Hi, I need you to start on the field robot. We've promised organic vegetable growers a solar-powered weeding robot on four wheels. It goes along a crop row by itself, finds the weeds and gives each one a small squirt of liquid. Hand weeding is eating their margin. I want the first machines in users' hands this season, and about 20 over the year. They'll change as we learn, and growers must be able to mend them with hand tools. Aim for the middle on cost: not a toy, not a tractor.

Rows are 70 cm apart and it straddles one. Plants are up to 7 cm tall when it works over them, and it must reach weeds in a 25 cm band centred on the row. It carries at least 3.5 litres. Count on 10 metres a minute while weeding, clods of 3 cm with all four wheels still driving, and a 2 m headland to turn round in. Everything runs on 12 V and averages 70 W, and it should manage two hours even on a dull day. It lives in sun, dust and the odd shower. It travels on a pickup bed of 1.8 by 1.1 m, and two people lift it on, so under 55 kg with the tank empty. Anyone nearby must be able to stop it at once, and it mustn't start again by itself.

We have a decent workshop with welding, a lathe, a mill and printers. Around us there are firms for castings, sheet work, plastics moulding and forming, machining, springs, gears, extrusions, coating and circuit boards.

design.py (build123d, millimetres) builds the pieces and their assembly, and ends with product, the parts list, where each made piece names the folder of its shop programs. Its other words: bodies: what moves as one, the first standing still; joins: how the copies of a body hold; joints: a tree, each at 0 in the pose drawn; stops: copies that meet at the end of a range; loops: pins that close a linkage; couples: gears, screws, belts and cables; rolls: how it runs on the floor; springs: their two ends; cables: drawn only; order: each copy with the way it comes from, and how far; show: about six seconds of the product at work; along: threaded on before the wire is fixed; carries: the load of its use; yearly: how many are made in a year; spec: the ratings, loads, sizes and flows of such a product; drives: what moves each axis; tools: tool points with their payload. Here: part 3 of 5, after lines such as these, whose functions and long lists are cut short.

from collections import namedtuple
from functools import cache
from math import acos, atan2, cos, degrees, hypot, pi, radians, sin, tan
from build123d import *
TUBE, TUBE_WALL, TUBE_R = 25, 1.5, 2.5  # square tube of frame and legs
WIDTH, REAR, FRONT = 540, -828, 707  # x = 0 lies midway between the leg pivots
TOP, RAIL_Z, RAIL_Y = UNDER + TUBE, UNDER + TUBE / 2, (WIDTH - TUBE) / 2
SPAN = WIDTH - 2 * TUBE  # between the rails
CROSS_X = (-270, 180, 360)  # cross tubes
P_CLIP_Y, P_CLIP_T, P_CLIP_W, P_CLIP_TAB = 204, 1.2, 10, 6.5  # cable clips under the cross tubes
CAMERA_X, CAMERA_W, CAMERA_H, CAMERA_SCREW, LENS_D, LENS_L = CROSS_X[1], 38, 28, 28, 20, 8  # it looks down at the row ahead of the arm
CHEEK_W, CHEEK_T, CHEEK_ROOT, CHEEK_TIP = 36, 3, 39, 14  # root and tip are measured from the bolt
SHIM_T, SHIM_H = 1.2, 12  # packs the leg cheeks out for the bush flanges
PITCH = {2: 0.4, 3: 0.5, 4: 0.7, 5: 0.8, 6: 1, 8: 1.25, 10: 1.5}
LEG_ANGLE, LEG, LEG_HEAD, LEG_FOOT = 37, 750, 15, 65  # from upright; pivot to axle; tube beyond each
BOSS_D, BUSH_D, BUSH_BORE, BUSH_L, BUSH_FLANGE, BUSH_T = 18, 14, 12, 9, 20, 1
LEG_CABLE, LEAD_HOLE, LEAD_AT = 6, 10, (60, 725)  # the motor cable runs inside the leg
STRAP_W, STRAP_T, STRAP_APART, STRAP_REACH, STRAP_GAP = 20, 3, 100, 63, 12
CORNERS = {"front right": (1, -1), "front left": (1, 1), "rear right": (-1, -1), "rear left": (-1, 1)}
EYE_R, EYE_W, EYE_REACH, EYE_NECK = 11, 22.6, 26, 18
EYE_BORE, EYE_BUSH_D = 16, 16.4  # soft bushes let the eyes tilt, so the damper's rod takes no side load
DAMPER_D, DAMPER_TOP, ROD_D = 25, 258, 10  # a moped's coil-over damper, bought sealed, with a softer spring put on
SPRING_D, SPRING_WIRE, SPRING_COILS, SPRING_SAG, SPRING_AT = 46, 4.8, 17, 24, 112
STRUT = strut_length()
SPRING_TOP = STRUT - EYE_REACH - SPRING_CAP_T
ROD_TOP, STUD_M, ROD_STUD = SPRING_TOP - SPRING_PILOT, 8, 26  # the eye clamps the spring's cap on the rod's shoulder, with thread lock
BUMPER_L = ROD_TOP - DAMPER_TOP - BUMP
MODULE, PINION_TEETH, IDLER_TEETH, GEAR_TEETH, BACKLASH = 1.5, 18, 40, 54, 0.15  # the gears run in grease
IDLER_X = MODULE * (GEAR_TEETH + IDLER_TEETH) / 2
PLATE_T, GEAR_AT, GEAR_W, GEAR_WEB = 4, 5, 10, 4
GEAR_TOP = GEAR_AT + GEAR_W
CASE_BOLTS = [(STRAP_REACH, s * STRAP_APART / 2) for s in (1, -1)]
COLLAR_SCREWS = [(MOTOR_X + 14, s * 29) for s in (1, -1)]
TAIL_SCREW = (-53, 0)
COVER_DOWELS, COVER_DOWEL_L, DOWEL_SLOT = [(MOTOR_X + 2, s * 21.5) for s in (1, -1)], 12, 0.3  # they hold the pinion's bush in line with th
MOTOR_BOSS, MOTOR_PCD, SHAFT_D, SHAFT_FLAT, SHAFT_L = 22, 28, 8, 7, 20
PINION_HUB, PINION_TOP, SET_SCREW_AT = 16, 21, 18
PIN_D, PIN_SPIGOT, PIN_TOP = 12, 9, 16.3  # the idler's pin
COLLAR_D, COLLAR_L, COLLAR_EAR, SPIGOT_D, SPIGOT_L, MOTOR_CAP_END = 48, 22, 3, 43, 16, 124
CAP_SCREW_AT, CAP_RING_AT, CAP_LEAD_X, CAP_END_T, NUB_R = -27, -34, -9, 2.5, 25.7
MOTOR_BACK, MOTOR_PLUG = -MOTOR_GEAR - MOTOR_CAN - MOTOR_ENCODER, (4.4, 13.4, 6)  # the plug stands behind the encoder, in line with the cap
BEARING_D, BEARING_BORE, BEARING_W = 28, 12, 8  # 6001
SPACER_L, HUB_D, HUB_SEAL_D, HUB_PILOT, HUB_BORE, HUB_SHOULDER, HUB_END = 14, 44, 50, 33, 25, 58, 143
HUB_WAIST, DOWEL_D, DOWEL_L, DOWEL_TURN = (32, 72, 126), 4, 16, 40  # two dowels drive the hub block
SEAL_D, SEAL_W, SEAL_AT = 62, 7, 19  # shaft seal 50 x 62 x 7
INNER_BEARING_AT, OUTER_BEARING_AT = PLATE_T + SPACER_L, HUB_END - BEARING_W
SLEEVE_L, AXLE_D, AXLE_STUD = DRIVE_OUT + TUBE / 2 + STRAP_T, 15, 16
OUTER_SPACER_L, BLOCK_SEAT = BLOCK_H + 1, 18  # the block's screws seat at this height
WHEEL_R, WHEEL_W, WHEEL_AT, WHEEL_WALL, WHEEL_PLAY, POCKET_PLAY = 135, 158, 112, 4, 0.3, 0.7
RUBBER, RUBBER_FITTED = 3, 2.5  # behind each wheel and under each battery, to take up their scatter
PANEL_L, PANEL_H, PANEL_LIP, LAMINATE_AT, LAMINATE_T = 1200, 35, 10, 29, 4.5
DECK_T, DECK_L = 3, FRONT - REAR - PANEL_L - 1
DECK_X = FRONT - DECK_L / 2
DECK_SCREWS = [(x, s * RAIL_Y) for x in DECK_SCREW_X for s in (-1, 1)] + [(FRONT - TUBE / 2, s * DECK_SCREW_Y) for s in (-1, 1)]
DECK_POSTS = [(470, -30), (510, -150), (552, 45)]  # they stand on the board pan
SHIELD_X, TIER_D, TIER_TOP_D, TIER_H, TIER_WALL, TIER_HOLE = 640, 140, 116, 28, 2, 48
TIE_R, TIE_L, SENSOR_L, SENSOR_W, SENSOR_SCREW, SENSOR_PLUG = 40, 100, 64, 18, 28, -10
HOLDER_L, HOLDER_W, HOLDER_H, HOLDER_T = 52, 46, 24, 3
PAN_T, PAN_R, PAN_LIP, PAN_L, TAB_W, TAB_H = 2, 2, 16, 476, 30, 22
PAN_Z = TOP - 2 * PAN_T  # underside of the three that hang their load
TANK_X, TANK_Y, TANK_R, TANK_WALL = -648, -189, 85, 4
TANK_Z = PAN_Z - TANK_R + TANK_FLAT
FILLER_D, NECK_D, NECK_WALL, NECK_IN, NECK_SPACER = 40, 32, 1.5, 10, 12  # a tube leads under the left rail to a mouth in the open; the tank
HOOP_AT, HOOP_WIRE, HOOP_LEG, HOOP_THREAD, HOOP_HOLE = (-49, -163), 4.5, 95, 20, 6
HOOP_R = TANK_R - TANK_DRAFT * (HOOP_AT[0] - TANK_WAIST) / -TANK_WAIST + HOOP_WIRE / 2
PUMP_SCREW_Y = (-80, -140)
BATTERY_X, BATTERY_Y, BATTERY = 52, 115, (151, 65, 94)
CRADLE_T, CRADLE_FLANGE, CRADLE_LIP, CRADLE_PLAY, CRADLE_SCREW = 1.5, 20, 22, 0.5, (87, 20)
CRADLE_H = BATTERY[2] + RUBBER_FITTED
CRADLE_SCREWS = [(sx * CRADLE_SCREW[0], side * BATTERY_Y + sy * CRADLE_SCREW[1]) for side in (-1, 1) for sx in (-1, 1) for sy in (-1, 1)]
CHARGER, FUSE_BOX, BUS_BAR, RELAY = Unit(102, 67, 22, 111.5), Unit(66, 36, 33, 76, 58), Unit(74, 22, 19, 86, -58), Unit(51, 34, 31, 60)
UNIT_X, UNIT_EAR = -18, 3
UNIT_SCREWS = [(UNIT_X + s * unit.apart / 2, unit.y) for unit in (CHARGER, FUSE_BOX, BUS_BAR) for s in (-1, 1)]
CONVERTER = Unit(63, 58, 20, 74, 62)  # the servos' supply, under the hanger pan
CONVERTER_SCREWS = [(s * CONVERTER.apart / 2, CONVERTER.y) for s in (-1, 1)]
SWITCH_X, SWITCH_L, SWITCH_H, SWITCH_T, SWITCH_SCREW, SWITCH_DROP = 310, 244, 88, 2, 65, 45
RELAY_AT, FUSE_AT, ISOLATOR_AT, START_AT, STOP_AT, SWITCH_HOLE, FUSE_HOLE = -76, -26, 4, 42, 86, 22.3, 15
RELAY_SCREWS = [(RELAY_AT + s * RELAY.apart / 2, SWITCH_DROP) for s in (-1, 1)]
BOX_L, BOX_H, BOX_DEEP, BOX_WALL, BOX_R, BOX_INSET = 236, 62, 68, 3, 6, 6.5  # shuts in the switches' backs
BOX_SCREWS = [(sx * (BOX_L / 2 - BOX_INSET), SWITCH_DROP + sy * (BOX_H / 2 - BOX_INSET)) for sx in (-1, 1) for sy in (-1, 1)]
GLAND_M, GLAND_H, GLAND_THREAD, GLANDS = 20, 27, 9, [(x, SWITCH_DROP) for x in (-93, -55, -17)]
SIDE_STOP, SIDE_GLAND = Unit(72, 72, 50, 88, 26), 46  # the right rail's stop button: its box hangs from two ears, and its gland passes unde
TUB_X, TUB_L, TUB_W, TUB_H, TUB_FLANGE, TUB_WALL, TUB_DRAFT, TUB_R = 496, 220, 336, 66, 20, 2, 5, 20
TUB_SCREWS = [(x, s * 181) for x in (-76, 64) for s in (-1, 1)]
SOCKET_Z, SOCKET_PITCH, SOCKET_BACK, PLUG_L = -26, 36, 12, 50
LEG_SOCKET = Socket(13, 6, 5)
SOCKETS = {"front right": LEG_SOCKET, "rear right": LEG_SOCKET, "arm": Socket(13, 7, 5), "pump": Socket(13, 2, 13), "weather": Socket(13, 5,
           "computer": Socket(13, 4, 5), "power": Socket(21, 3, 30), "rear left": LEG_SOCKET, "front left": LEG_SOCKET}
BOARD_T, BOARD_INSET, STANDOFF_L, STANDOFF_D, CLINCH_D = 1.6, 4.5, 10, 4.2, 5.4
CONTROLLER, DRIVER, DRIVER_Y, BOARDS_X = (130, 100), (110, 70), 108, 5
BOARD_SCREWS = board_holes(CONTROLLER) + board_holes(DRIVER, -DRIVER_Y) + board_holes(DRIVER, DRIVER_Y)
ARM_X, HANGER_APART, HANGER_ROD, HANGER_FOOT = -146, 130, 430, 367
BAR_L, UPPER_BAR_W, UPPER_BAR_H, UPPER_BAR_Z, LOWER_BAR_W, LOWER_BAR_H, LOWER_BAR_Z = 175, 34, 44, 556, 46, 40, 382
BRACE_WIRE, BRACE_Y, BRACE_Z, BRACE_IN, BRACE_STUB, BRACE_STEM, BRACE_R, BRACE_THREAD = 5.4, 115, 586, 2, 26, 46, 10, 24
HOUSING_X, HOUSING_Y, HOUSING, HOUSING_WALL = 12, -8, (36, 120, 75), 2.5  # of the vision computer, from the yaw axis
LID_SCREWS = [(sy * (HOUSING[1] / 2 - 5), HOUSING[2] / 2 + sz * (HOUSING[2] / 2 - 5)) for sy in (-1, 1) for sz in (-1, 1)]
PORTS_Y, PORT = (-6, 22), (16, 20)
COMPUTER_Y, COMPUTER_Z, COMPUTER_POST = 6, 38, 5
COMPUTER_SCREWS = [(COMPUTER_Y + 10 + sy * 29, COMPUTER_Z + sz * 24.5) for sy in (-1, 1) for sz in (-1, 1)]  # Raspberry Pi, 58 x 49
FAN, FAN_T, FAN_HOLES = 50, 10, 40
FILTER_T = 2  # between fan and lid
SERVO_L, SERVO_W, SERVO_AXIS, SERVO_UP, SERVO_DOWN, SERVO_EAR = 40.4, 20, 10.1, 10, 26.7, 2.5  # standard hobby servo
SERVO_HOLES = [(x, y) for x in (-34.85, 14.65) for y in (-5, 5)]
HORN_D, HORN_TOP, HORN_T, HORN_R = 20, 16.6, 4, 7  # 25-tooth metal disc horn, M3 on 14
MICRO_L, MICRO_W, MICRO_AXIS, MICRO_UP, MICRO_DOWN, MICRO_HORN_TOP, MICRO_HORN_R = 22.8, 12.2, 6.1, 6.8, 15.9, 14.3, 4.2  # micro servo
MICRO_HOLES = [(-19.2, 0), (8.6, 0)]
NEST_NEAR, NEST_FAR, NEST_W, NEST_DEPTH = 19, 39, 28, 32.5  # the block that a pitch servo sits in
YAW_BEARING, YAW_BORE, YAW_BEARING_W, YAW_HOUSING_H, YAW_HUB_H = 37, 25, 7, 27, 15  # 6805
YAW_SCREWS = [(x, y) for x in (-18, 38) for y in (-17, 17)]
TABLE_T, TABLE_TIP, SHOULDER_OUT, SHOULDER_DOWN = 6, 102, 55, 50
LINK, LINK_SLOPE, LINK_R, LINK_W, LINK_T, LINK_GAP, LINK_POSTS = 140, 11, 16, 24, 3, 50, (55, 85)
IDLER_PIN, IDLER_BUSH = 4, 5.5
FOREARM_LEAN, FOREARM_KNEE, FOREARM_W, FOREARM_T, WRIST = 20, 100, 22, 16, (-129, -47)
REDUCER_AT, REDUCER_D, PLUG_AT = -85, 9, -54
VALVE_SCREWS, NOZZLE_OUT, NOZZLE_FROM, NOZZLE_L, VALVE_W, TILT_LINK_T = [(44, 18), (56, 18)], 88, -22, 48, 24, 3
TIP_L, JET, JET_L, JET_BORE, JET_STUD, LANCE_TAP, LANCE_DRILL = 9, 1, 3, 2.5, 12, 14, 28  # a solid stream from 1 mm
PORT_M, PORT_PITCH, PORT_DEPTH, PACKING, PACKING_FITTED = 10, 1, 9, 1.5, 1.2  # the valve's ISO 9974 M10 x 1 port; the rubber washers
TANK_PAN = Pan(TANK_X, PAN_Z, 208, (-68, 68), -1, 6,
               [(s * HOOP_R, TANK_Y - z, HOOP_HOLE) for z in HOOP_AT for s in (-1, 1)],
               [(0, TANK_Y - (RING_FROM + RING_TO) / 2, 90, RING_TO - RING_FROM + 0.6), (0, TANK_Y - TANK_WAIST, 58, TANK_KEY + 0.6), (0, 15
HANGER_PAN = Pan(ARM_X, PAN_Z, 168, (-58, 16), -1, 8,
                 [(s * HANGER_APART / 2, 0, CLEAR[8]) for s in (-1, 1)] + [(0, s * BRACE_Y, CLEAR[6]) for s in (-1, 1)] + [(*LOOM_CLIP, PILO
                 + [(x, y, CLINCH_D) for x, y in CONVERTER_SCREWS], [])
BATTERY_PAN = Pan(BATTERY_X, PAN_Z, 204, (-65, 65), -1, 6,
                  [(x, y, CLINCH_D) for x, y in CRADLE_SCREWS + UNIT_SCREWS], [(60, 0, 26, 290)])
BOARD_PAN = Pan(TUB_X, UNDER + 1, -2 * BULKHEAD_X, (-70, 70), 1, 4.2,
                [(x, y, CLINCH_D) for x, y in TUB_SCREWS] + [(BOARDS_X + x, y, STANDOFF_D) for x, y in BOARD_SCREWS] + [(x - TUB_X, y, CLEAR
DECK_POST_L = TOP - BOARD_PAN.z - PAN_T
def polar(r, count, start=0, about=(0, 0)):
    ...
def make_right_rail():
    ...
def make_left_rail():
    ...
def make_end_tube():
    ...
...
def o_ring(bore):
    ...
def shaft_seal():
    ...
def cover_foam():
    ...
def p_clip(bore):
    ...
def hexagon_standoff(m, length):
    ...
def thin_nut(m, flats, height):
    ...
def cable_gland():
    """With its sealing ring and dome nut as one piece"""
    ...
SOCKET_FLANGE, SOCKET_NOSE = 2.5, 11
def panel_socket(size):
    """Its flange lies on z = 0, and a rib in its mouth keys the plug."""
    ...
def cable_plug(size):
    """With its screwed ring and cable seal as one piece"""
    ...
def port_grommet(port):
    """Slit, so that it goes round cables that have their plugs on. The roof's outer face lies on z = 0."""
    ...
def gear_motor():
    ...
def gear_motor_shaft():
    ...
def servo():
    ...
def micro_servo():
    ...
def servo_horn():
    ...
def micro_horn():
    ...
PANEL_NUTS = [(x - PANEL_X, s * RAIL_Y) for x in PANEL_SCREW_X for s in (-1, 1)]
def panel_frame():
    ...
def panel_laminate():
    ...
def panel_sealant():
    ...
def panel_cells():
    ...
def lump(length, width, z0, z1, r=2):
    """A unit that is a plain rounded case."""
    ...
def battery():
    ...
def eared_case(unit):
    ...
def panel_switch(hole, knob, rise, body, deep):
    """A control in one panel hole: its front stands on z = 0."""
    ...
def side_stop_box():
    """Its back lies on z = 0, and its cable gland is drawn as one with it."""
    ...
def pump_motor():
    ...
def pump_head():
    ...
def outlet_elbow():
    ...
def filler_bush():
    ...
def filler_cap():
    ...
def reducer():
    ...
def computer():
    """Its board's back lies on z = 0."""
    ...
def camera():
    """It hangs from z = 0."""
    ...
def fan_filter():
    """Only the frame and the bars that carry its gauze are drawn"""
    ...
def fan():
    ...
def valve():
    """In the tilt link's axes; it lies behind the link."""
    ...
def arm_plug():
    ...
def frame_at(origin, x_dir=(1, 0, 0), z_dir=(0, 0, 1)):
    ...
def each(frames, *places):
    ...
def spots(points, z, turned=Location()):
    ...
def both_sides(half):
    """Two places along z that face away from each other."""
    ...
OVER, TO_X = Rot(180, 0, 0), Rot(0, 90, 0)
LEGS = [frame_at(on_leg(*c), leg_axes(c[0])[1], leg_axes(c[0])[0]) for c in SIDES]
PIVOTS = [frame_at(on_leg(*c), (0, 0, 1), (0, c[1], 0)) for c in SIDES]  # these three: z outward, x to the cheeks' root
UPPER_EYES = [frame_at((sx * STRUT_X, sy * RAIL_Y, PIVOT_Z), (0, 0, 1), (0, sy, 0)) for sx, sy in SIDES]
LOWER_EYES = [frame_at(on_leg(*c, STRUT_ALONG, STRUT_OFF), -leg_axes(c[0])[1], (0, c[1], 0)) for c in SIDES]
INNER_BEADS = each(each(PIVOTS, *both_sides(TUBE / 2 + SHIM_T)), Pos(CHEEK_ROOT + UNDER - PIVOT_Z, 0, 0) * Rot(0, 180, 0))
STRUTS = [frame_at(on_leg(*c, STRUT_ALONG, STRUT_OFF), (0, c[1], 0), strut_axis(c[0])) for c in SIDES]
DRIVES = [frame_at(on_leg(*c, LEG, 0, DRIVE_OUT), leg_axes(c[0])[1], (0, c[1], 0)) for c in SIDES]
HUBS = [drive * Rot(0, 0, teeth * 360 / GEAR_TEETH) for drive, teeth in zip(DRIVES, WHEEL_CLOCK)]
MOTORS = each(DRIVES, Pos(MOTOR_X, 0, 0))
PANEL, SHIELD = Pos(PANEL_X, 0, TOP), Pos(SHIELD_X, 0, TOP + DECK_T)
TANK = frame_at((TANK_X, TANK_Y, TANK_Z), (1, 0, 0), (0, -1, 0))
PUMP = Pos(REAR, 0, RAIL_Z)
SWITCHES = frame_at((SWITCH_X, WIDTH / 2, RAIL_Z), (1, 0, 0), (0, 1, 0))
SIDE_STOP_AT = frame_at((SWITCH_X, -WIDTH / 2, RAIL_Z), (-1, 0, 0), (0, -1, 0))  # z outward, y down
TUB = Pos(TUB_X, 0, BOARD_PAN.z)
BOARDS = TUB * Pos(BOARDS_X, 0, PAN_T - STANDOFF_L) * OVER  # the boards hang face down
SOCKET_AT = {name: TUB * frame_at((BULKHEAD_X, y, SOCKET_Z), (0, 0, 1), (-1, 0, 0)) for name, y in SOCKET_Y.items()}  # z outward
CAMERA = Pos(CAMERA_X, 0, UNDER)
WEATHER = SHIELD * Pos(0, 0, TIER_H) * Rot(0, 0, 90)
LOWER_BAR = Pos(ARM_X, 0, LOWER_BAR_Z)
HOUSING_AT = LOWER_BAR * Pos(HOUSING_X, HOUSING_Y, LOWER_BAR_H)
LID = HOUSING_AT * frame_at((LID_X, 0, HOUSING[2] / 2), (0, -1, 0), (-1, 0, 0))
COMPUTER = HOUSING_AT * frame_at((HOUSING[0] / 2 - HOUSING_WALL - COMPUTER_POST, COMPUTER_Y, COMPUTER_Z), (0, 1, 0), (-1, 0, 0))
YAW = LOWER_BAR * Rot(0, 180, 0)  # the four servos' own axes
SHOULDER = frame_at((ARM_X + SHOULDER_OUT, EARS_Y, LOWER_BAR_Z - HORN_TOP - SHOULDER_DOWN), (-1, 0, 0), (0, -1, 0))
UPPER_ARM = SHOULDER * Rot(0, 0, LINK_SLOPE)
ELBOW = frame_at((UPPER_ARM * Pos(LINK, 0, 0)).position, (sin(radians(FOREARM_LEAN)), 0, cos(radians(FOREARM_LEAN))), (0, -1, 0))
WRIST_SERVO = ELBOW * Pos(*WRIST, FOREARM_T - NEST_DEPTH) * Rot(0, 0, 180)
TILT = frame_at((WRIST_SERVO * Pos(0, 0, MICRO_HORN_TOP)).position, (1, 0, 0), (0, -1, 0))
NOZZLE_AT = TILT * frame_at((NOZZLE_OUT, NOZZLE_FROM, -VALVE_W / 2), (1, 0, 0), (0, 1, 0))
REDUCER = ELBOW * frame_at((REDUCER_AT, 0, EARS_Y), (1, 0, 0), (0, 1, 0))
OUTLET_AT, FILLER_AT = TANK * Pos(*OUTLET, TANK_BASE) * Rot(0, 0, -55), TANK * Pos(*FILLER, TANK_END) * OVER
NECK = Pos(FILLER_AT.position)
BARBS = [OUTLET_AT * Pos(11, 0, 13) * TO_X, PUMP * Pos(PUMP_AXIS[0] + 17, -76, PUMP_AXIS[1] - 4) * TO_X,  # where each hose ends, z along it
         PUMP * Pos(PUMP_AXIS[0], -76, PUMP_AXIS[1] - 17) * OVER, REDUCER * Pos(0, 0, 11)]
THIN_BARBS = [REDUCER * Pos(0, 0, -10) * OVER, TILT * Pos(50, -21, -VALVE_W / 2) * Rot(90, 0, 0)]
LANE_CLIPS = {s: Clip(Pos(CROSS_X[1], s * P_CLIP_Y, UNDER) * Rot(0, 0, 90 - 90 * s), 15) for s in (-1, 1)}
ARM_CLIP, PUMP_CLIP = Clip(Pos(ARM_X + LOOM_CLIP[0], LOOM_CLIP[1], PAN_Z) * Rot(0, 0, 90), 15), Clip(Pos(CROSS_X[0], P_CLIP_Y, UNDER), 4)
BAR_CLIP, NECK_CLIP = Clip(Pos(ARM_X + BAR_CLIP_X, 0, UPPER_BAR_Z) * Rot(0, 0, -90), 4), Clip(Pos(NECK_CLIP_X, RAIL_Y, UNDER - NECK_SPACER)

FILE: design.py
def pan_bolts(*pans):
    """On the rails' inner faces, z outward."""
    return [frame_at((pan.x + x, s * SPAN / 2, RAIL_Z), (1, 0, 0), (0, s, 0)) for pan in pans for s in (-1, 1) for x in pan.tabs]


def pan_at(pan):
    return Pos(pan.x, 0, pan.z)


BAR_FACES = [Pos(0, 0, LOWER_BAR_Z) * OVER, Pos(0, 0, LOWER_BAR_Z + LOWER_BAR_H), Pos(0, 0, UPPER_BAR_Z) * OVER, Pos(0, 0, UPPER_BAR_Z + UPPER_BAR_H)]
ROD_NUT_PLACES = each(BAR_FACES, Pos(0, 0, WASHER[8][2])) + [Pos(0, 0, PAN_Z) * OVER, Pos(0, 0, PAN_Z + PAN_T)]
BRACES = [Pos(ARM_X, 0, BRACE_Z) * Rot(0, 0, a) for a in (180, 0)]

if __name__ == "__main__":
    assembly = Compound(children=[
        # frame
        frame_at((0, -RAIL_Y, RAIL_Z), (0, 1, 0), (1, 0, 0)) * make_right_rail(),  # Right rail-1
        frame_at((0, RAIL_Y, RAIL_Z), (0, 1, 0), (1, 0, 0)) * make_left_rail(),  # Left rail-1
        *[frame_at((x, 0, RAIL_Z), (-1, 0, 0), (0, 1, 0)) * make_end_tube() for x in (REAR + TUBE / 2, FRONT - TUBE / 2)],  # End tube
        *[frame_at((x, 0, RAIL_Z), (-1, 0, 0), (0, 1, 0)) * make_cross_tube() for x in CROSS_X],  # Cross tube
        *[p * make_cheek_shim() for p in each(PIVOTS, *both_sides(TUBE / 2))],  # Cheek shim
        *[p * make_cheek() for p in each(PIVOTS, *both_sides(TUBE / 2 + SHIM_T))],  # Pivot cheek
        *[p * make_cheek() for p in each(UPPER_EYES, *both_sides(TUBE / 2))],  # Rail cheek
        *[p * weld_bead() for p in each(PIVOTS + UPPER_EYES, *both_sides(TUBE / 2)) + INNER_BEADS],  # Cheek weld
        *[frame_at((x, s * WIDTH / 2, RAIL_Z), (1, 0, 0), (0, s, 0)) * make_tube_cap() for x in (REAR + TUBE / 2, FRONT - TUBE / 2) for s in (-1, 1)],  # Corner cap
        # legs
        *[p * make_leg_tube() for p in LEGS],  # Leg tube
        *[p * make_pivot_boss() for p in PIVOTS],  # Pivot boss
        *[p * make_axle_sleeve() for p in each(DRIVES, Pos(0, 0, -SLEEVE_L / 2))],  # Axle sleeve
        *[p * make_case_strap() for p in each(DRIVES, *[Pos(0, y, -STRAP_GAP - STRAP_T) for _, y in CASE_BOLTS])],  # Case strap
        *[p * make_cheek() for p in each(LOWER_EYES, *both_sides(TUBE / 2))],  # Leg cheek
        *[p * make_tube_cap() for p in each(LEGS, Pos(0, 0, LEG + LEG_FOOT))],  # Foot cap
        *[p * grommet(LEAD_HOLE, LEG_CABLE, TUBE_WALL, 13, 1.6) for p in each(LEGS, *[Pos(TUBE / 2, 0, z) * TO_X for z in LEAD_AT])],  # Leg grommet
        *[p * flanged(BUSH_BORE, BUSH_D, BUSH_L, BUSH_FLANGE, BUSH_T) for p in each(PIVOTS, *both_sides(TUBE / 2))],  # Pivot bush
        *[p * make_pivot_sleeve() for p in PIVOTS],  # Pivot sleeve
        *[p * hexagon_bolt(8, 45) for p in each(PIVOTS, Pos(0, 0, TUBE / 2 + SHIM_T + CHEEK_T))],  # Pivot bolt
        *[p * nut(8, True) for p in each(PIVOTS, Pos(0, 0, -TUBE / 2 - SHIM_T - CHEEK_T) * OVER)],  # Pivot nut
        # struts; of bushes, sleeves, bolts and nuts the four lower ones come first
        *[p * flanged(BUSH_BORE, EYE_BUSH_D, BUSH_L, BUSH_FLANGE, BUSH_T) for p in each(LOWER_EYES + UPPER_EYES, *both_sides(EYE_W / 2))],  # Eye bush
        *[p * make_eye_sleeve() for p in LOWER_EYES + UPPER_EYES],  # Eye sleeve
        *[p * hexagon_bolt(8, 45) for p in each(LOWER_EYES + UPPER_EYES, Pos(0, 0, TUBE / 2 + CHEEK_T))],  # Eye bolt
        *[p * nut(8, True) for p in each(LOWER_EYES + UPPER_EYES, Pos(0, 0, -TUBE / 2 - CHEEK_T) * OVER)],  # Eye nut
        *[p * damper_body() for p in STRUTS],  # Damper body
        *[p * damper_rod() for p in STRUTS],  # Damper rod
        *[p * ring(ROD_D - 0.3, 24, -BUMPER_L, 0) for p in each(STRUTS, Pos(0, 0, ROD_TOP))],  # Bumper
        *[p * spring_seat() for p in each(STRUTS, Pos(0, 0, SPRING_AT))],  # Spring seat
        *[p * make_strut_spring() for p in each(STRUTS, Pos(0, 0, SPRING_AT))],  # Strut spring
        *[p * spring_cap() for p in each(STRUTS, Pos(0, 0, SPRING_TOP))],  # Spring cap
        *[p * top_eye() for p in STRUTS],  # Damper eye
        # wheel drives
        *[p * make_gear_plate() for p in DRIVES],  # Gear plate
        *[p * gear_motor() for p in MOTORS],  # Gear motor
        *[p * gear_motor_shaft() for p in MOTORS],  # Gear motor shaft
        *[p * lump(*MOTOR_PLUG[:2], -MOTOR_PLUG[2], 0, 0.5) for p in each(MOTORS, Pos(CAP_LEAD_X, 0, MOTOR_BACK))],  # Motor plug
        *[p * countersunk_screw(3, 10) for p in each(DRIVES, *spots(MOTOR_SCREWS, PLATE_T - 0.04))],  # Motor screw
        *[p * make_pinion() for p in MOTORS],  # Pinion
        *[p * ring(0, 4, -5, 0) for p in each(MOTORS, Pos(SHAFT_FLAT - SHAFT_D / 2 + 5, 0, SET_SCREW_AT) * TO_X)],  # Pinion set screw
        *[p * make_idler() for p in each(DRIVES, Pos(IDLER_X, 0, 0) * Rot(0, 0, 180 / IDLER_TEETH))],  # Idler
        *[p * ring(PIN_D, BUSH_D, PLATE_T + 0.1, PIN_TOP - 0.2) for p in each(DRIVES, Pos(IDLER_X, 0, 0) * Rot(0, 0, 180 / IDLER_TEETH))],  # Idler gear bush
        *[p * make_idler_pin() for p in each(DRIVES, Pos(IDLER_X, 0, 0))],  # Idler pin
        *[p * ring(5.3, 15, 0, 1.2) for p in each(DRIVES, Pos(IDLER_X, 0, 0) * OVER)],  # Idler washer
        *[p * button_screw(5, 16) for p in each(DRIVES, Pos(IDLER_X, 0, -1.2) * OVER)],  # Idler screw
        *[p * make_wheel_gear() for p in HUBS],  # Wheel gear
        *[p * cap_screw(4, 12) for p in each(HUBS, *spots(GEAR_SCREWS, GEAR_TOP - GEAR_WEB, OVER))],  # Gear screw
        *[p * make_wheel_hub() for p in HUBS],  # Wheel hub
        *[p * ring(BEARING_BORE, 17.1, 0, BEARING_W) for p in each(DRIVES, Pos(0, 0, INNER_BEARING_AT), Pos(0, 0, OUTER_BEARING_AT))],  # Hub bearing inner ring
        *[p * ring(17.3, BEARING_D, 0, BEARING_W) for p in each(DRIVES, Pos(0, 0, INNER_BEARING_AT), Pos(0, 0, OUTER_BEARING_AT))],  # Hub bearing outer ring
        *[p * make_axle() for p in DRIVES],  # Axle
        *[p * make_inner_spacer() for p in each(DRIVES, Pos(0, 0, PLATE_T))],  # Inner spacer
        *[p * make_outer_spacer() for p in each(DRIVES, Pos(0, 0, HUB_END))],  # Outer spacer
        *[p * washer(10) for p in each(DRIVES, Pos(0, 0, -SLEEVE_L) * OVER, Pos(0, 0, HUB_END + OUTER_SPACER_L))],  # Axle washer
        *[p * nut(10, True) for p in each(DRIVES, Pos(0, 0, -SLEEVE_L - WASHER[10][2]) * OVER, Pos(0, 0, HUB_END + OUTER_SPACER_L + WASHER[10][2]))],  # Axle nut
        *[p * cover_foam() for p in each(DRIVES, Pos(0, 0, PLATE_T))],  # Cover foam
        *[p * ring(0, DOWEL_D, 0, COVER_DOWEL_L) for p in each(DRIVES, *spots(COVER_DOWELS, 0))],  # Cover dowel
        *[p * make_gear_cover() for p in DRIVES],  # Gear cover
        *[p * shaft_seal() for p in each(DRIVES, Pos(0, 0, SEAL_AT))],  # Hub seal
        *[p * flanged(BUSH_BORE, BUSH_D, 6, BUSH_FLANGE, BUSH_T) for p in each(MOTORS, Pos(0, 0, BUSH_SEAT[0]) * OVER)],  # Pinion bush
        *[p * ring(5, 6, -8, 0) for p in each(DRIVES, *spots(CASE_BOLTS, PLATE_T, OVER))],  # Cover insert
        *[p * ring(5.3, 10, -STRAP_GAP, 0) for p in each(DRIVES, *spots(CASE_BOLTS, 0))],  # Case spacer
        *[p * hexagon_bolt(5, 25) for p in each(DRIVES, *spots(CASE_BOLTS, -STRAP_GAP - STRAP_T, OVER))],  # Case screw
        *[p * tapping_screw(2.9, 16) for p in each(DRIVES, *spots(COLLAR_SCREWS, -COLLAR_EAR, OVER), *spots([TAIL_SCREW], 0, OVER))],  # Cover screw
        *[p * make_motor_collar() for p in MOTORS],  # Motor collar
        *[p * o_ring(40.8) for p in each(MOTORS, Pos(0, 0, CAP_RING_AT))],  # Cap O-ring
        *[p * make_motor_cap() for p in MOTORS],  # Motor cap
        *[p * grommet(LEAD_HOLE, LEG_CABLE, CAP_END_T, 14, 2) for p in each(MOTORS, Pos(CAP_LEAD_X, 0, -MOTOR_CAP_END) * OVER)],  # Cap grommet
        *[p * ring(3, 4, -3, 0) for p in each(MOTORS, Pos(NUB_R, 0, CAP_SCREW_AT) * TO_X)],  # Cap insert
        *[p * button_screw(3, 6) for p in each(MOTORS, Pos(NUB_R, 0, CAP_SCREW_AT) * TO_X)],  # Cap screw
        *[p * ring(HUB_D, 56, 0, RUBBER) for p in each(HUBS, Pos(0, 0, HUB_SHOULDER))],  # Wheel washer

        *[p * make_wheel() for p in each(HUBS, Pos(0, 0, WHEEL_AT))],  # Wheel
        *[p * ring(0, DOWEL_D, 0, DOWEL_L) for p in each(HUBS, *spots(BLOCK_DOWELS, HUB_END - DOWEL_L / 2))],  # Block dowel
        *[p * make_hub_block() for p in each(HUBS, Pos(0, 0, HUB_END))],  # Hub block
        *[p * cap_screw(4, 25) for p in each(HUBS, *spots(BLOCK_SCREWS, HUB_END + BLOCK_SEAT))],  # Block screw
        # pans
        pan_at(TANK_PAN) * make_tank_pan(),  # Tank pan-1
        pan_at(HANGER_PAN) * make_hanger_pan(),  # Hanger pan-1
        pan_at(BATTERY_PAN) * make_battery_pan(),  # Battery pan-1
        pan_at(BOARD_PAN) * make_board_pan(),  # Board pan-1
        *[p * make_rail_sleeve() for p in pan_bolts(TANK_PAN, BATTERY_PAN) + each([PANEL], *spots(PANEL_NUTS, 0, OVER))],  # Rail sleeve
        *[p * make_hanger_sleeve() for p in pan_bolts(HANGER_PAN)],  # Hanger sleeve
        *[p * cap_screw(6, 35) for p in each(pan_bolts(TANK_PAN, BATTERY_PAN), Pos(0, 0, -PAN_T) * OVER)],  # Pan screw
        *[p * washer(6) for p in each(pan_bolts(TANK_PAN, BATTERY_PAN), Pos(0, 0, TUBE))],  # Pan washer
        *[p * dome_nut(6) for p in each(pan_bolts(TANK_PAN, BATTERY_PAN), Pos(0, 0, TUBE + WASHER[6][2]))],  # Pan dome nut
        *[p * cap_screw(8, 35) for p in each(pan_bolts(HANGER_PAN), Pos(0, 0, -PAN_T) * OVER)],  # Hanger screw
        *[p * washer(8) for p in each(pan_bolts(HANGER_PAN), Pos(0, 0, TUBE))],  # Hanger washer
        *[p * dome_nut(8) for p in each(pan_bolts(HANGER_PAN), Pos(0, 0, TUBE + WASHER[8][2]))],  # Hanger dome nut
        *[p * tapping_screw(4.2, 13) for p in each(pan_bolts(BOARD_PAN), Pos(0, 0, -PAN_T) * OVER)],  # Board pan screw
        # tank and pump
        TANK * make_tank(),  # Tank-1
        TANK * make_tank_foot_ring(),  # Tank foot ring-1
        OUTLET_AT * outlet_elbow(),  # Tank outlet-1
        FILLER_AT * filler_bush(),  # Filler bush-1
        NECK * make_filler_neck(),  # Filler neck-1
        NECK * frame_at(NECK_PATH[-1], (1, 0, 0), NECK_WAY) * filler_cap(),  # Filler cap-1
        NECK_CLIP.place * p_clip(NECK_CLIP.bore),  # Filler clip-1
        NECK_CLIP.place * ring(5.3, 10, 0, NECK_SPACER),  # Filler spacer-1
        NECK_CLIP.place * Pos(0, 0, -2 * P_CLIP_T) * OVER * tapping_screw(4.2, 22),  # Filler screw-1
        *[Pos(TANK_X, TANK_Y - z, TANK_Z) * make_tank_hoop() for z in HOOP_AT],  # Tank hoop
        *[pan_at(TANK_PAN) * Pos(x, y, PAN_T) * nut(5, True) for x, y, _ in TANK_PAN.holes],  # Hoop nut
        PUMP * pump_motor(),  # Pump motor-1
        PUMP * pump_head(),  # Pump head-1
        *[PUMP * Pos(-2, y, 0) * Rot(0, -90, 0) * tapping_screw(4.2, 13) for y in PUMP_SCREW_Y],  # Pump screw
        # supply
        *[Pos(BATTERY_X, s * BATTERY_Y, PAN_Z - BATTERY[2]) * battery() for s in (-1, 1)],  # Battery
        *[Pos(BATTERY_X, s * BATTERY_Y, PAN_Z - CRADLE_H) * make_battery_cradle() for s in (-1, 1)],  # Battery cradle
        *[Pos(BATTERY_X, s * BATTERY_Y, PAN_Z - CRADLE_H) * lump(BATTERY[0] - 4, BATTERY[1] - 4, 0, RUBBER) for s in (-1, 1)],  # Battery pad
        *[p * flanged(4, CLINCH_D, 2.9, 7.9, 2) for p in each([pan_at(BATTERY_PAN)], *spots(CRADLE_SCREWS, PAN_T)) + each([TUB], *spots(TUB_SCREWS, PAN_T))],  # Clinch nut
        *[p * button_screw(4, 8) for p in each([pan_at(BATTERY_PAN)], *spots(CRADLE_SCREWS, -CRADLE_T, OVER))],  # Cradle screw
        pan_at(BATTERY_PAN) * Pos(UNIT_X, CHARGER.y, 0) * eared_case(CHARGER),  # Charge controller-1
        pan_at(BATTERY_PAN) * Pos(UNIT_X, FUSE_BOX.y, 0) * eared_case(FUSE_BOX),  # Fuse box-1
        pan_at(BATTERY_PAN) * Pos(UNIT_X, BUS_BAR.y, 0) * eared_case(BUS_BAR),  # Minus bar-1
        *[p * flanged(4, CLINCH_D, 2.9, 7.9, 2) for p in each([pan_at(BATTERY_PAN)], *spots(UNIT_SCREWS, PAN_T)) + each([SWITCHES], *spots(RELAY_SCREWS, SWITCH_T))],  # Unit clinch nut
        *[p * button_screw(4, 8) for p in each([pan_at(BATTERY_PAN)], *spots(UNIT_SCREWS, -UNIT_EAR, OVER)) + each([SWITCHES], *spots(RELAY_SCREWS, -UNIT_EAR, OVER))],  # Unit screw
        pan_at(HANGER_PAN) * Pos(0, CONVERTER.y, 0) * eared_case(CONVERTER),  # Servo converter-1
        *[p * flanged(4, CLINCH_D, 2.9, 7.9, 2) for p in each([pan_at(HANGER_PAN)], *spots(CONVERTER_SCREWS, PAN_T))],  # Converter clinch nut
        *[p * button_screw(4, 8) for p in each([pan_at(HANGER_PAN)], *spots(CONVERTER_SCREWS, -UNIT_EAR, OVER))],  # Converter screw
        SWITCHES * make_switch_plate(),  # Switch plate-1
        *[p * tapping_screw(4.2, 13) for p in each([SWITCHES], *spots(polar(SWITCH_SCREW, 2), SWITCH_T))],  # Switch plate screw
        SWITCHES * Pos(STOP_AT, SWITCH_DROP, SWITCH_T) * panel_switch(SWITCH_HOLE, 40, 39, 21, 47),  # Emergency stop button-1
        SWITCHES * Pos(START_AT, SWITCH_DROP, SWITCH_T) * panel_switch(SWITCH_HOLE, 22, 12, 21, 47),  # Start button-1
        SWITCHES * Pos(ISOLATOR_AT, SWITCH_DROP, SWITCH_T) * panel_switch(SWITCH_HOLE, 24, 26, 21, 40),  # Isolator-1
        *[SWITCHES * Pos(x, SWITCH_DROP, 0) * ring(SWITCH_HOLE - 0.3, 29, -6, 0) for x in (STOP_AT, START_AT, ISOLATOR_AT)],  # Switch nut
        SWITCHES * Pos(FUSE_AT, SWITCH_DROP, SWITCH_T) * panel_switch(FUSE_HOLE, 16, 14, 14, 42),  # Fuse holder-1
        SWITCHES * Pos(FUSE_AT, SWITCH_DROP, 0) * ring(FUSE_HOLE - 0.3, 21, -4, 0),  # Fuse holder nut-1
        SWITCHES * Pos(RELAY_AT, SWITCH_DROP, 0) * eared_case(RELAY),  # Drive relay-1
        SWITCHES * box_foam(),  # Switch box foam-1
        SWITCHES * make_switch_box(),  # Switch box-1
        *[p * tapping_screw(2.9, 13) for p in each([SWITCHES], *spots(BOX_SCREWS, SWITCH_T))],  # Switch box screw
        *[p * cable_gland() for p in each([SWITCHES], *spots(GLANDS, -BOX_DEEP, OVER))],  # Cable gland
        *[p * thin_nut(GLAND_M, 26, 5) for p in each([SWITCHES], *spots(GLANDS, BOX_WALL - BOX_DEEP))],  # Gland nut
        SIDE_STOP_AT * side_stop_box(),  # Side stop box-1
        SIDE_STOP_AT * Pos(0, SIDE_STOP.y, SIDE_STOP.height) * panel_switch(SWITCH_HOLE, 40, 39, 21, 12),  # Side stop button-1
        *[p * tapping_screw(4.2, 13) for p in each([SIDE_STOP_AT], *spots(polar(SIDE_STOP.apart / 2, 2), UNIT_EAR))],  # Side stop screw
        # electronics
        *[p * ring(3, STANDOFF_D, 0, STANDOFF_L) for p in each([TUB * Pos(BOARDS_X, 0, 0)], *spots(BOARD_SCREWS, PAN_T, OVER))],  # Board standoff
        BOARDS * make_controller_board(),  # Controller board-1
        *[BOARDS * Pos(0, s * DRIVER_Y, 0) * make_motor_driver_board() for s in (1, -1)],  # Motor driver board
        *[p * button_screw(3, 8) for p in each([BOARDS], *spots(BOARD_SCREWS, BOARD_T))],  # Board screw
        *[SOCKET_AT[corner] * panel_socket(LEG_SOCKET.size) for corner in CORNERS],  # Leg socket
        *[SOCKET_AT[corner] * cable_plug(LEG_SOCKET.size) for corner in CORNERS],  # Leg plug
        SOCKET_AT["arm"] * panel_socket(SOCKETS["arm"].size),  # Arm socket-1
        SOCKET_AT["arm"] * cable_plug(SOCKETS["arm"].size),  # Arm plug-1
        SOCKET_AT["pump"] * panel_socket(SOCKETS["pump"].size),  # Pump socket-1
        SOCKET_AT["pump"] * cable_plug(SOCKETS["pump"].size),  # Pump plug-1
        SOCKET_AT["weather"] * panel_socket(SOCKETS["weather"].size),  # Weather socket-1
        SOCKET_AT["weather"] * cable_plug(SOCKETS["weather"].size),  # Weather plug-1
        SOCKET_AT["computer"] * panel_socket(SOCKETS["computer"].size),  # Computer socket-1
        SOCKET_AT["computer"] * cable_plug(SOCKETS["computer"].size),  # Computer plug-1
        SOCKET_AT["power"] * panel_socket(SOCKETS["power"].size),  # Power socket-1
        SOCKET_AT["power"] * cable_plug(SOCKETS["power"].size),  # Power plug-1
        *[SOCKET_AT[name] * Pos(0, 0, -PAN_T) * OVER * thin_nut(LEG_SOCKET.size, 17, 4) for name in SOCKETS if name != "power"],  # Socket nut
        SOCKET_AT["power"] * Pos(0, 0, -PAN_T) * OVER * thin_nut(SOCKETS["power"].size, 26, 4),  # Power socket nut-1
        TUB * make_electronics_tub(),  # Electronics tub-1
        TUB * tub_foam(),  # Tub foam-1
        TUB * bulkhead_foam(),  # Bulkhead foam-1
        *[p * button_screw(4, 8) for p in each([TUB], *spots(TUB_SCREWS, -TUB_WALL, OVER))],  # Tub screw
        # deck, weather shield and panel
        Pos(DECK_X, 0, TOP) * make_deck(),  # Deck-1
        *[p * tapping_screw(4.2, 13) for p in spots(DECK_SCREWS, TOP + DECK_T)],  # Deck screw
        *[p * hexagon_standoff(4, DECK_POST_L) for p in spots(DECK_POSTS, TOP - DECK_POST_L)],  # Deck post
        *[p * button_screw(4, 8) for p in spots(DECK_POSTS, BOARD_PAN.z, OVER) + spots(DECK_POSTS, TOP + DECK_T)],  # Post screw
        SHIELD * make_shield_tier(),  # Shield base-1
        *[SHIELD * Pos(0, 0, k * TIER_H) * make_shield_tier() for k in (1, 2)],  # Shield tier
        SHIELD * Pos(0, 0, 3 * TIER_H) * make_shield_cap(),  # Shield cap-1
        *[p * ring(4, 5, -8, 0) for p in each([SHIELD], *spots(TIE_RODS, 3 * TIER_H, OVER))],  # Shield insert
        *[p * ring(0, 4, -TIE_L, 0) for p in each([SHIELD], *spots(TIE_RODS, 3 * TIER_H + 8))],  # Shield tie rod
        *[p * nut(4, True) for p in each([SHIELD], *spots(TIE_RODS, -DECK_T, OVER))],  # Shield nut
        WEATHER * make_weather_board(),  # Weather board-1
        *[p * tapping_screw(2.9, 9.5) for p in each([WEATHER], *spots(polar(SENSOR_SCREW, 2), BOARD_T))],  # Weather board screw
        SHIELD * Pos(0, 0, 4 * TIER_H) * make_antenna_holder(),  # Antenna holder-1
        SHIELD * Pos(0, 0, 4 * TIER_H + HOLDER_T) * lump(46, 38, 0, 17, 6),  # Satellite antenna-1
        PANEL * panel_frame(),  # Solar panel frame-1
        PANEL * panel_laminate(),  # Solar panel laminate-1
        PANEL * panel_sealant(),  # Solar panel sealant-1
        PANEL * panel_cells(),  # Solar panel cells-1
        PANEL * Pos(PANEL_L / 2 - 100, 0, LAMINATE_AT) * lump(80, 110, -20, 0, 6),  # Solar panel junction box-1
        *[p * button_screw(6, 35) for p in each([PANEL], *spots(PANEL_NUTS, -TUBE, OVER))],  # Panel screw
        # hanger and vision computer
        *[Pos(ARM_X + x, 0, HANGER_FOOT + HANGER_ROD) * ring(0, 8, -HANGER_ROD, 0) for x, _ in HANGER_RODS],  # Hanger rod
        *[p * Pos(ARM_X + x, 0, 0) * washer(8) for p in BAR_FACES for x, _ in HANGER_RODS],  # Rod washer
        *[p * Pos(ARM_X + x, 0, 0) * nut(8) for p in ROD_NUT_PLACES[1:-1] for x, _ in HANGER_RODS],  # Hanger nut
        *[p * Pos(ARM_X + x, 0, 0) * nut(8, True) for p in (ROD_NUT_PLACES[0], ROD_NUT_PLACES[-1]) for x, _ in HANGER_RODS],  # Hanger lock nut
        *[p * make_hanger_brace() for p in BRACES],  # Hanger brace
        *[Pos(ARM_X, s * BRACE_Y, 0) * p * nut(6) for p in ROD_NUT_PLACES[-2:] for s in (-1, 1)],  # Brace nut
        Pos(ARM_X, 0, UPPER_BAR_Z) * make_upper_crosspiece(),  # Upper crosspiece-1
        LOWER_BAR * make_lower_crosspiece(),  # Lower crosspiece-1
        HOUSING_AT * make_computer_housing(),  # Computer housing-1
        *[p * tapping_screw(2.9, 9.5) for p in each([HOUSING_AT], *spots(HOUSING_SCREWS, HOUSING_WALL))],  # Housing screw
        HOUSING_AT * Pos(0, PORTS_Y[0], HOUSING[2]) * port_grommet(0),  # Port grommet-1
        HOUSING_AT * Pos(0, PORTS_Y[1], HOUSING[2]) * port_grommet(1),  # Twin port grommet-1
        CAMERA * camera(),  # Camera-1
        *[p * tapping_screw(4.2, 13) for p in each([CAMERA], *spots(polar(CAMERA_SCREW, 2, 90), -UNIT_EAR, OVER))],  # Camera screw
        COMPUTER * computer(),  # Vision computer-1
        *[COMPUTER * Pos(y - COMPUTER_Y, z - COMPUTER_Z, BOARD_T) * tapping_screw(2.2, 6.5) for y, z in COMPUTER_SCREWS],  # Computer screw
        LID * make_computer_lid(),  # Computer lid-1
        *[LID * Pos(y, z - HOUSING[2] / 2, HOUSING_WALL) * tapping_screw(2.9, 9.5) for y, z in LID_SCREWS],  # Lid screw
        LID * Pos(0, 0, HOUSING_WALL) * fan_filter(),  # Fan filter-1
        LID * Pos(0, 0, HOUSING_WALL + FILTER_T) * fan(),  # Fan-1
        *[p * tapping_screw(2.9, 19) for p in each([LID], *spots(FAN_SCREWS, HOUSING_WALL + FILTER_T + FAN_T))],  # Fan screw
        # arm
        *[p * servo() for p in (YAW, SHOULDER, ELBOW)],  # Servo
        *[p * servo_horn() for p in (YAW, UPPER_ARM * Rot(0, 0, 45), UPPER_ARM * Pos(LINK, 0, 0) * Rot(0, 0, 45))],  # Servo horn
        *[p * tapping_screw(2.9, 9.5) for p in each([YAW, SHOULDER, ELBOW], *spots(SERVO_HOLES, SERVO_EAR))],  # Servo screw
        LOWER_BAR * make_yaw_housing(),  # Yaw housing-1
        *[p * tapping_screw(2.9, 13) for p in each([LOWER_BAR], *spots(YAW_SCREWS, -5, OVER))],  # Yaw housing screw
        LOWER_BAR * Pos(0, 0, -YAW_HOUSING_H) * ring(YAW_BORE, 28.8, 0, YAW_BEARING_W),  # Yaw bearing inner ring-1
        LOWER_BAR * Pos(0, 0, -YAW_HOUSING_H) * ring(29, YAW_BEARING, 0, YAW_BEARING_W),  # Yaw bearing outer ring-1
        LOWER_BAR * Pos(0, 0, -HORN_TOP) * make_yaw_hub(),  # Yaw hub-1
        SHOULDER * make_turntable(),  # Turntable-1
        *[p * cap_screw(3, 25) for p in each([YAW], *spots(polar(HORN_R, 2), HORN_TOP + YAW_HUB_H + TABLE_T))],  # Turntable screw
        *[p * ring(0, IDLER_PIN, 0, 10) for p in each([SHOULDER, ELBOW], Pos(0, 0, -SERVO_DOWN - 10.5))],  # Idler dowel
        UPPER_ARM * Pos(0, 0, HORN_TOP) * make_horn_plate(),  # Horn plate-1
        UPPER_ARM * Pos(0, 0, HORN_TOP - LINK_GAP - LINK_T) * make_idler_plate(),  # Idler plate-1
        *[UPPER_ARM * Pos(x, 0, HORN_TOP - LINK_GAP) * flanged(IDLER_PIN + 0.05, IDLER_BUSH, 4, 9.5, 0.75) for x in (0, LINK)],  # Idler bush
        *[UPPER_ARM * Pos(x, 0, HORN_TOP - LINK_GAP) * hexagon_standoff(3, LINK_GAP) for x in LINK_POSTS],  # Link standoff
        *[UPPER_ARM * Pos(x, 0, HORN_TOP - LINK_GAP / 2) * p * button_screw(3, 8) for p in both_sides(LINK_GAP / 2 + LINK_T) for x in LINK_POSTS],  # Link screw
        *[p * button_screw(3, 6) for p in each([UPPER_ARM], *spots(HORN_SCREWS, HORN_TOP + LINK_T))],  # Horn screw
        ELBOW * make_forearm(),  # Forearm-1
        REDUCER * reducer(),  # Hose reducer-1
        ELBOW * Pos(PLUG_AT, 0, FOREARM_T - NEST_DEPTH) * arm_plug(),  # Forearm plug-1
        ELBOW * Pos(PLUG_AT, 0, FOREARM_T - NEST_DEPTH + 3) * tapping_screw(2.9, 9.5),  # Plug screw-1
        WRIST_SERVO * micro_servo(),  # Micro servo-1
        TILT * Pos(0, 0, -MICRO_HORN_TOP) * micro_horn(),  # Micro servo horn-1
        *[p * tapping_screw(2.2, 9.5) for p in each([WRIST_SERVO], *spots(MICRO_HOLES, SERVO_EAR))],  # Micro servo screw
        TILT * make_tilt_link(),  # Tilt link-1
        *[p * cap_screw(2, 6) for p in each([TILT], *spots(polar(MICRO_HORN_R, 2, 90), TILT_LINK_T))],  # Tilt screw
        TILT * valve(),  # Solenoid valve-1
        *[p * button_screw(3, 8) for p in each([TILT], *spots(VALVE_SCREWS, TILT_LINK_T))],  # Valve screw
        NOZZLE_AT * Pos(0, 0, -PACKING_FITTED / 2) * ring(PORT_M, 14, -PACKING / 2, PACKING / 2),  # Lance washer-1
        NOZZLE_AT * Pos(0, 0, -PACKING_FITTED) * make_lance(),  # Lance-1
        NOZZLE_AT * Pos(0, 0, TIP_L - NOZZLE_L + PACKING_FITTED / 2) * ring(6, 10, -PACKING / 2, PACKING / 2),  # Nozzle washer-1
        NOZZLE_AT * Pos(0, 0, TIP_L - NOZZLE_L) * make_nozzle(),  # Nozzle-1
        # what holds hoses and cables
        *[p * ring(7, 11, 3, 9) for p in BARBS],  # Hose clip
        *[p * ring(3.5, 5.2, 1, 5) for p in THIN_BARBS],  # Tube clip
        *[clip.place * p_clip(clip.bore) for clip in (*LANE_CLIPS.values(), ARM_CLIP)],  # Cable clip
        *[clip.place * p_clip(clip.bore) for clip in (PUMP_CLIP, BAR_CLIP)],  # Lead clip
        *[clip.place * Pos(0, 0, -2 * P_CLIP_T) * OVER * tapping_screw(4.2, 9.5) for clip in (*LANE_CLIPS.values(), ARM_CLIP, PUMP_CLIP)],  # Clip screw
        BAR_CLIP.place * Pos(0, 0, -2 * P_CLIP_T) * OVER * tapping_screw(4.2, 13),  # Crosspiece screw-1
    ])


# ================================================================ the product
def made(folder, material, finish, **more):
    return {"folder": folder, "material": material, "finish": finish, **more}


def bought(name, material=None, finish=None, grams=None, **more):
    return {k: v for k, v in {"bought": name, "material": material, "finish": finish, "grams": grams, **more}.items() if v is not None}


def thread(d, start, end, male=False, pitch=None):
    return {"male": male, "d": d, "pitch": pitch or PITCH[d], "from": list(start), "to": list(end)}


def tapped(d, points, z0, z1):
    return [thread(d, (x, y, z0), (x, y, z1)) for x, y in points]


def turned_threads(shape, pitch=None):
    return [thread(d, (0, 0, z0), (0, 0, z1), True, pitch) for d, z0, z1 in shape.threads]


def connector(kind, socket):
    """A panel socket and its cable plug."""
    size, rating = socket.size, f"SP{socket.size}, keyed, {socket.poles} poles, {socket.amps} A, IP68"
    nose = (size + 2, (0, 0, SOCKET_FLANGE), (0, 0, SOCKET_NOSE))
    return {f"{kind} socket": bought(f"panel socket {rating}", "PA6", "black plastic", round(size * 0.4), threads=[thread(size, (0, 0, 0), (0, 0, -SOCKET_BACK), True, 1), thread(*nose, True, 1)]),
            f"{kind} plug": bought(f"cable plug {rating}", "PA6", "black plastic", size, threads=[thread(*nose, pitch=1)])}


def copies(name, index=0, count=1):
    """The index-th set of count copies."""
    return [f"{name}-{index * count + k + 1}" for k in range(count)]


def one(name, index=0):
    return copies(name, index)[0]


def xyz(v):
    return [round(c, 4) for c in Vector(v)]


def point(place, *at):
    return xyz((place * Pos(*at)).position if at else place.position)


def heading(place, *way):
    return xyz(Vector(point(place, *way)) - place.position)


def put(names, way=None, travel=40, **more):
    names = [names] if isinstance(names, str) else names
    return {"put": names, **({"from": xyz(way), "travel": travel} if way is not None else {}), **more}


def group(name, *steps):
    return {"group": name, "steps": list(steps)}


TUBE_STEEL, STEEL, STAINLESS, ALLOY, SHEET_ALLOY = "structural steel S355", "mild steel S235", "stainless steel 303", "aluminium 6061-T6", "aluminium 5052-H32"
BLACK, GREEN = "#17181a paint", "#1f8a2c paint"
GREEN_ASA, DARK_GREEN_ASA, BLACK_ASA, WHITE_ASA, BLUE_ASA = "#27b46e plastic", "#13794a plastic", "#1b1c1f plastic", "#f1f1f1 plastic", "#1760a8 plastic"
GEAR_MOTOR = "planetary gear motor 36 mm, 12 V, 60 rpm, 3 N m, 100:1, with magnetic encoder"
DAMPER = "moped coil-over shock absorber, sealed oil damper with bump stop and spring seat, stroke 58"
SERVO = "hobby servo standard 60 g, digital, 180 deg, 2 N m, with potentiometer and metal disc horn"
MICRO = "hobby servo micro 14 g, MG92B, metal gears, 0.34 N m at 6 V, with potentiometer and disc horn"
SOLAR, PUMP_NAME = "framed solar panel 18 V 100 W, 1200 x 540 x 35", "diaphragm demand pump 12 V 12 W, 2 l/min, with a bypass at 2 bar and a pressure switch that stops it at 2.5 bar"
SIDE_BUTTON = "emergency stop button in a sealed box 72 x 72 x 50 with wall lugs and cable gland, 40 mm head, latching, 1 NC, 10 A"
BUSH = "flanged composite bush ISO 3547 12 x 14 x 9, flange 20, PTFE on bronze"

PIECES = {
    "Right rail": made("right_rail", TUBE_STEEL, BLACK),
    "Left rail": made("left_rail", TUBE_STEEL, BLACK),
    "End tube": made("end_tube", TUBE_STEEL, BLACK),
    "Cross tube": made("cross_tube", TUBE_STEEL, BLACK),
    "Cheek shim": made("cheek_shim", STEEL, BLACK),
    "Pivot cheek": made("cheek", STEEL, BLACK),
    "Rail cheek": made("cheek", STEEL, BLACK),
    "Leg cheek": made("cheek", STEEL, GREEN),
    "Corner cap": made("tube_cap", "ASA", GREEN_ASA),
    "Foot cap": made("tube_cap", "ASA", "#1f8a2c plastic"),
    "Rail sleeve": made("rail_sleeve", STAINLESS, "stainless steel"),
    "Hanger sleeve": made("hanger_sleeve", STAINLESS, "stainless steel"),
    "Leg tube": made("leg_tube", TUBE_STEEL, GREEN),
    "Pivot boss": made("pivot_boss", STEEL, GREEN),
    "Axle sleeve": made("axle_sleeve", STEEL, GREEN),
    "Case strap": made("case_strap", STEEL, GREEN),
    "Pivot sleeve": made("pivot_sleeve", STAINLESS, "stainless steel"),
    "Eye sleeve": made("eye_sleeve", STAINLESS, "stainless steel"),
    "Strut spring": made("strut_spring", "spring steel", BLACK),
    "Gear plate": made("gear_plate", SHEET_ALLOY, BLACK),
    "Gear cover": made("gear_cover", "ASA", BLACK_ASA),
    "Pinion": made("pinion", "steel C45", "steel", threads=[thread(4, (PINION_HUB / 2, 0, SET_SCREW_AT), (PINION_FLAT, 0, SET_SCREW_AT))]),
    "Idler": made("idler", "steel C45", "steel"),
    "Idler pin": made("idler_pin", STAINLESS, "stainless steel"),
    "Wheel gear": made("wheel_gear", "aluminium 7075-T6", "aluminium"),
    "Wheel hub": made("wheel_hub", ALLOY, "aluminium"),
    "Axle": made("axle", "alloy steel 42CrMo4", "zinc steel", threads=turned_threads(AXLE)),
    "Inner spacer": made("inner_spacer", STAINLESS, "stainless steel"),
    "Outer spacer": made("outer_spacer", STAINLESS, "stainless steel"),
    "Motor collar": made("motor_collar", "ASA", "#34363b plastic"),
    "Motor cap": made("motor_cap", "ASA", GREEN_ASA),
    "Wheel": made("wheel", "HDPE", "#2b2e34 plastic"),
    "Hub block": made("hub_block", "ASA", GREEN_ASA),
    "Tank pan": made("tank_pan", SHEET_ALLOY, "aluminium"),
    "Hanger pan": made("hanger_pan", SHEET_ALLOY, "aluminium"),
    "Battery pan": made("battery_pan", SHEET_ALLOY, "aluminium"),
    "Board pan": made("board_pan", SHEET_ALLOY, "aluminium"),
    "Tank": made("tank", "HDPE", "#b4c414 plastic"),
    "Tank foot ring": made("tank_foot_ring", "ASA", BLACK_ASA),
    "Filler neck": made("filler_neck", "stainless steel 304", "stainless steel"),
    "Tank hoop": made("tank_hoop", STEEL, BLACK, threads=[thread(5, (x, 0, HOOP_LEG), (x, 0, HOOP_LEG - HOOP_THREAD), True) for x in (-HOOP_R, HOOP_R)]),
    "Battery cradle": made("battery_cradle", SHEET_ALLOY, "#5a5346 paint"),
    "Switch plate": made("switch_plate", SHEET_ALLOY, BLACK),
    "Switch box": made("switch_box", "ASA", BLACK_ASA),
    "Controller board": made("controller_board", "FR4", "green"),
    "Motor driver board": made("motor_driver_board", "FR4", "red"),
    "Weather board": made("weather_board", "FR4", "green"),
    "Electronics tub": made("electronics_tub", "PC", "clear"),
    "Deck": made("deck", "acrylic", "#4fa3a8 plastic"),
    "Shield base": made("shield_tier", "ASA", GREEN_ASA),
    "Shield tier": made("shield_tier", "ASA", WHITE_ASA),
    "Shield cap": made("shield_cap", "ASA", GREEN_ASA),
    "Antenna holder": made("antenna_holder", "ASA", WHITE_ASA),
    "Hanger brace": made("hanger_brace", "stainless steel 304", "stainless steel", threads=[thread(6, BRACE_PATH[-1], Vector(BRACE_PATH[-1]) - Vector(0, 0, BRACE_THREAD), True)]),
    "Upper crosspiece": made("upper_crosspiece", "ASA", DARK_GREEN_ASA),
    "Lower crosspiece": made("lower_crosspiece", "ASA", DARK_GREEN_ASA),
    "Computer housing": made("computer_housing", "ASA", DARK_GREEN_ASA),
    "Computer lid": made("computer_lid", "ASA", DARK_GREEN_ASA),
    "Yaw housing": made("yaw_housing", "ASA", BLACK_ASA),
    "Yaw hub": made("yaw_hub", ALLOY, "aluminium"),
    "Turntable": made("turntable", "ASA", BLUE_ASA),

    "Horn plate": made("horn_plate", SHEET_ALLOY, "#1c72c4 paint"),
    "Idler plate": made("idler_plate", SHEET_ALLOY, "#1c72c4 paint"),
    "Forearm": made("forearm", "ASA", "#124a7c plastic"),
    "Tilt link": made("tilt_link", SHEET_ALLOY, "#f1f1f1 paint"),
    "Lance": made("lance", "acetal (POM)", BLACK_ASA, threads=turned_threads(LANCE, PORT_PITCH) + tapped(6, [(0, 0)], -LANCE_L, LANCE_TAP - LANCE_L)),
    "Nozzle": made("nozzle", "acetal (POM)", BLACK_ASA, threads=turned_threads(NOZZLE)),
    # units
    "Gear motor": bought(GEAR_MOTOR, "steel and zinc", "steel", 410, threads=tapped(3, polar(MOTOR_PCD / 2, 4, 45), 0, -7)),
    "Gear motor shaft": bought(GEAR_MOTOR, "steel C45", "steel", 11),
    "Motor plug": bought("keyed 6-way motor and encoder plug, 5 A", "PA6", "white plastic", 0.5),
    "Damper body": bought(DAMPER, "steel", "chrome", 430),
    "Damper rod": bought(DAMPER, "steel", "chrome", 115, threads=[thread(STUD_M, (0, 0, ROD_TOP + ROD_STUD), (0, 0, ROD_TOP), True)]),
    "Spring seat": bought(DAMPER, "steel", BLACK, 50),
    "Spring cap": bought("spring cap of the shock absorber, 44 across", "aluminium", "chrome", 35),
    "Damper eye": bought("screw-on top eye M8 of the shock absorber", "aluminium", "chrome", 25, threads=tapped(STUD_M, [(0, 0)], STRUT - EYE_REACH, ROD_TOP + ROD_STUD + 2)),
    "Servo": bought(SERVO, "pa6, glass-filled", "black plastic", 59),
    "Servo horn": bought(SERVO, "aluminium", "#1c72c4 paint", 4, threads=tapped(3, polar(HORN_R, 4), HORN_TOP, HORN_TOP - HORN_T)),
    "Micro servo": bought(MICRO, "pc", "#1f7ae0 plastic", 13),
    "Micro servo horn": bought(MICRO, "aluminium", "white paint", 2, threads=tapped(2, polar(MICRO_HORN_R, 2, 90), MICRO_HORN_TOP, MICRO_HORN_TOP - 3.5)),
    "Solar panel frame": bought(SOLAR, "aluminium", "#d9dadc paint", 1600, threads=tapped(6, PANEL_NUTS, 0, 12)),
    "Solar panel laminate": bought(SOLAR, "glass", "#eef0f4 paint", 5400),
    "Solar panel sealant": bought(SOLAR, "silicone", "white rubber", 26),
    "Solar panel cells": bought(SOLAR, "silicon", "#5670ad paint", 350),
    "Solar panel junction box": bought(SOLAR, "PC", "black plastic", 150),
    "Battery": bought("sealed lead-acid battery 12 V 7 Ah, 151 x 65 x 94", "ABS", "#45423c plastic", 2100),
    "Charge controller": bought("PWM solar charge controller 12 V 10 A, common minus, with a load output that opens at 11.1 V", "ABS", "black plastic", 105),
    "Fuse box": bought("blade fuse box, 4 ways on one stud, with cover and fuses of 15, 15, 10 and 25 A", "PC", "black plastic", 60),
    "Minus bar": bought("bus bar 100 A, 4 studs, with cover", "PC", "black plastic", 60),
    "Emergency stop button": bought("emergency stop button, 40 mm head, 22.3 hole, latching, 1 NC, 10 A", "PC", "red plastic", 60, threads=[thread(SWITCH_HOLE - 0.3, (0, 0, 0), (0, 0, -10), True, 1.5)]),
    "Side stop box": bought(SIDE_BUTTON, "PC", "#e3b81c plastic", 120),
    "Side stop button": bought(SIDE_BUTTON, "PC", "red plastic", 60),
    "Start button": bought("start button, flush, 22.3 hole, momentary, 1 NO, 10 A", "PC", "green plastic", 40, threads=[thread(SWITCH_HOLE - 0.3, (0, 0, 0), (0, 0, -10), True, 1.5)]),
    "Isolator": bought("rotary isolator switch 12 V 40 A, two poles, 22.3 hole", "PA6", "black plastic", 50, threads=[thread(SWITCH_HOLE - 0.3, (0, 0, 0), (0, 0, -10), True, 1.5)]),
    "Switch nut": bought("fixing ring M22 x 1.5", "PA6", "black plastic", 3, threads=[thread(SWITCH_HOLE - 0.3, (0, 0, 0), (0, 0, -6), pitch=1.5)]),
    "Fuse holder": bought("panel fuse holder with 3 A fuse, 6.3 x 32", "bakelite", "black plastic", 18, threads=[thread(FUSE_HOLE - 0.3, (0, 0, 0), (0, 0, -10), True, 1)]),
    "Fuse holder nut": bought("fixing ring of the fuse holder", "PA6", "black plastic", 1, threads=[thread(FUSE_HOLE - 0.3, (0, 0, 0), (0, 0, -4), pitch=1)]),
    "Drive relay": bought("flange-mounted power relay, 12 V coil, two make contacts of 30 A", "PA6", "black plastic", 90),
    "Servo converter": bought("potted step-down converter 12 V to 6 V, 10 A, IP67, with keyed plugs", "aluminium", "aluminium", 115),
    **{name: piece for kind, socket in {"Leg": LEG_SOCKET, **{key.title(): each for key, each in SOCKETS.items() if key not in CORNERS}}.items() for name, piece in connector(kind, socket).items()},
    "Socket nut": bought("fixing nut M13 x 1 of the panel socket", "PA6", "black plastic", 0.5, threads=[thread(LEG_SOCKET.size, (0, 0, 0), (0, 0, 4), pitch=1)]),
    "Power socket nut": bought("fixing nut M21 x 1 of the panel socket", "PA6", "black plastic", 1, threads=[thread(SOCKETS["power"].size, (0, 0, 0), (0, 0, 4), pitch=1)]),
    "Cable gland": bought("cable gland M20 x 1.5, cable 7 to 13 mm, nylon, IP68", "PA6", "black plastic", 13, threads=[thread(GLAND_M, (0, 0, 0), (0, 0, -GLAND_THREAD), True, 1.5)]),
    "Gland nut": bought("lock nut M20 x 1.5 of the cable gland", "PA6", "black plastic", 2, threads=[thread(GLAND_M, (0, 0, 0), (0, 0, 5), pitch=1.5)]),
    "Pump motor": bought(PUMP_NAME, "steel", "zinc steel", 85),
    "Pump head": bought(PUMP_NAME, "PP", "black plastic", 30),
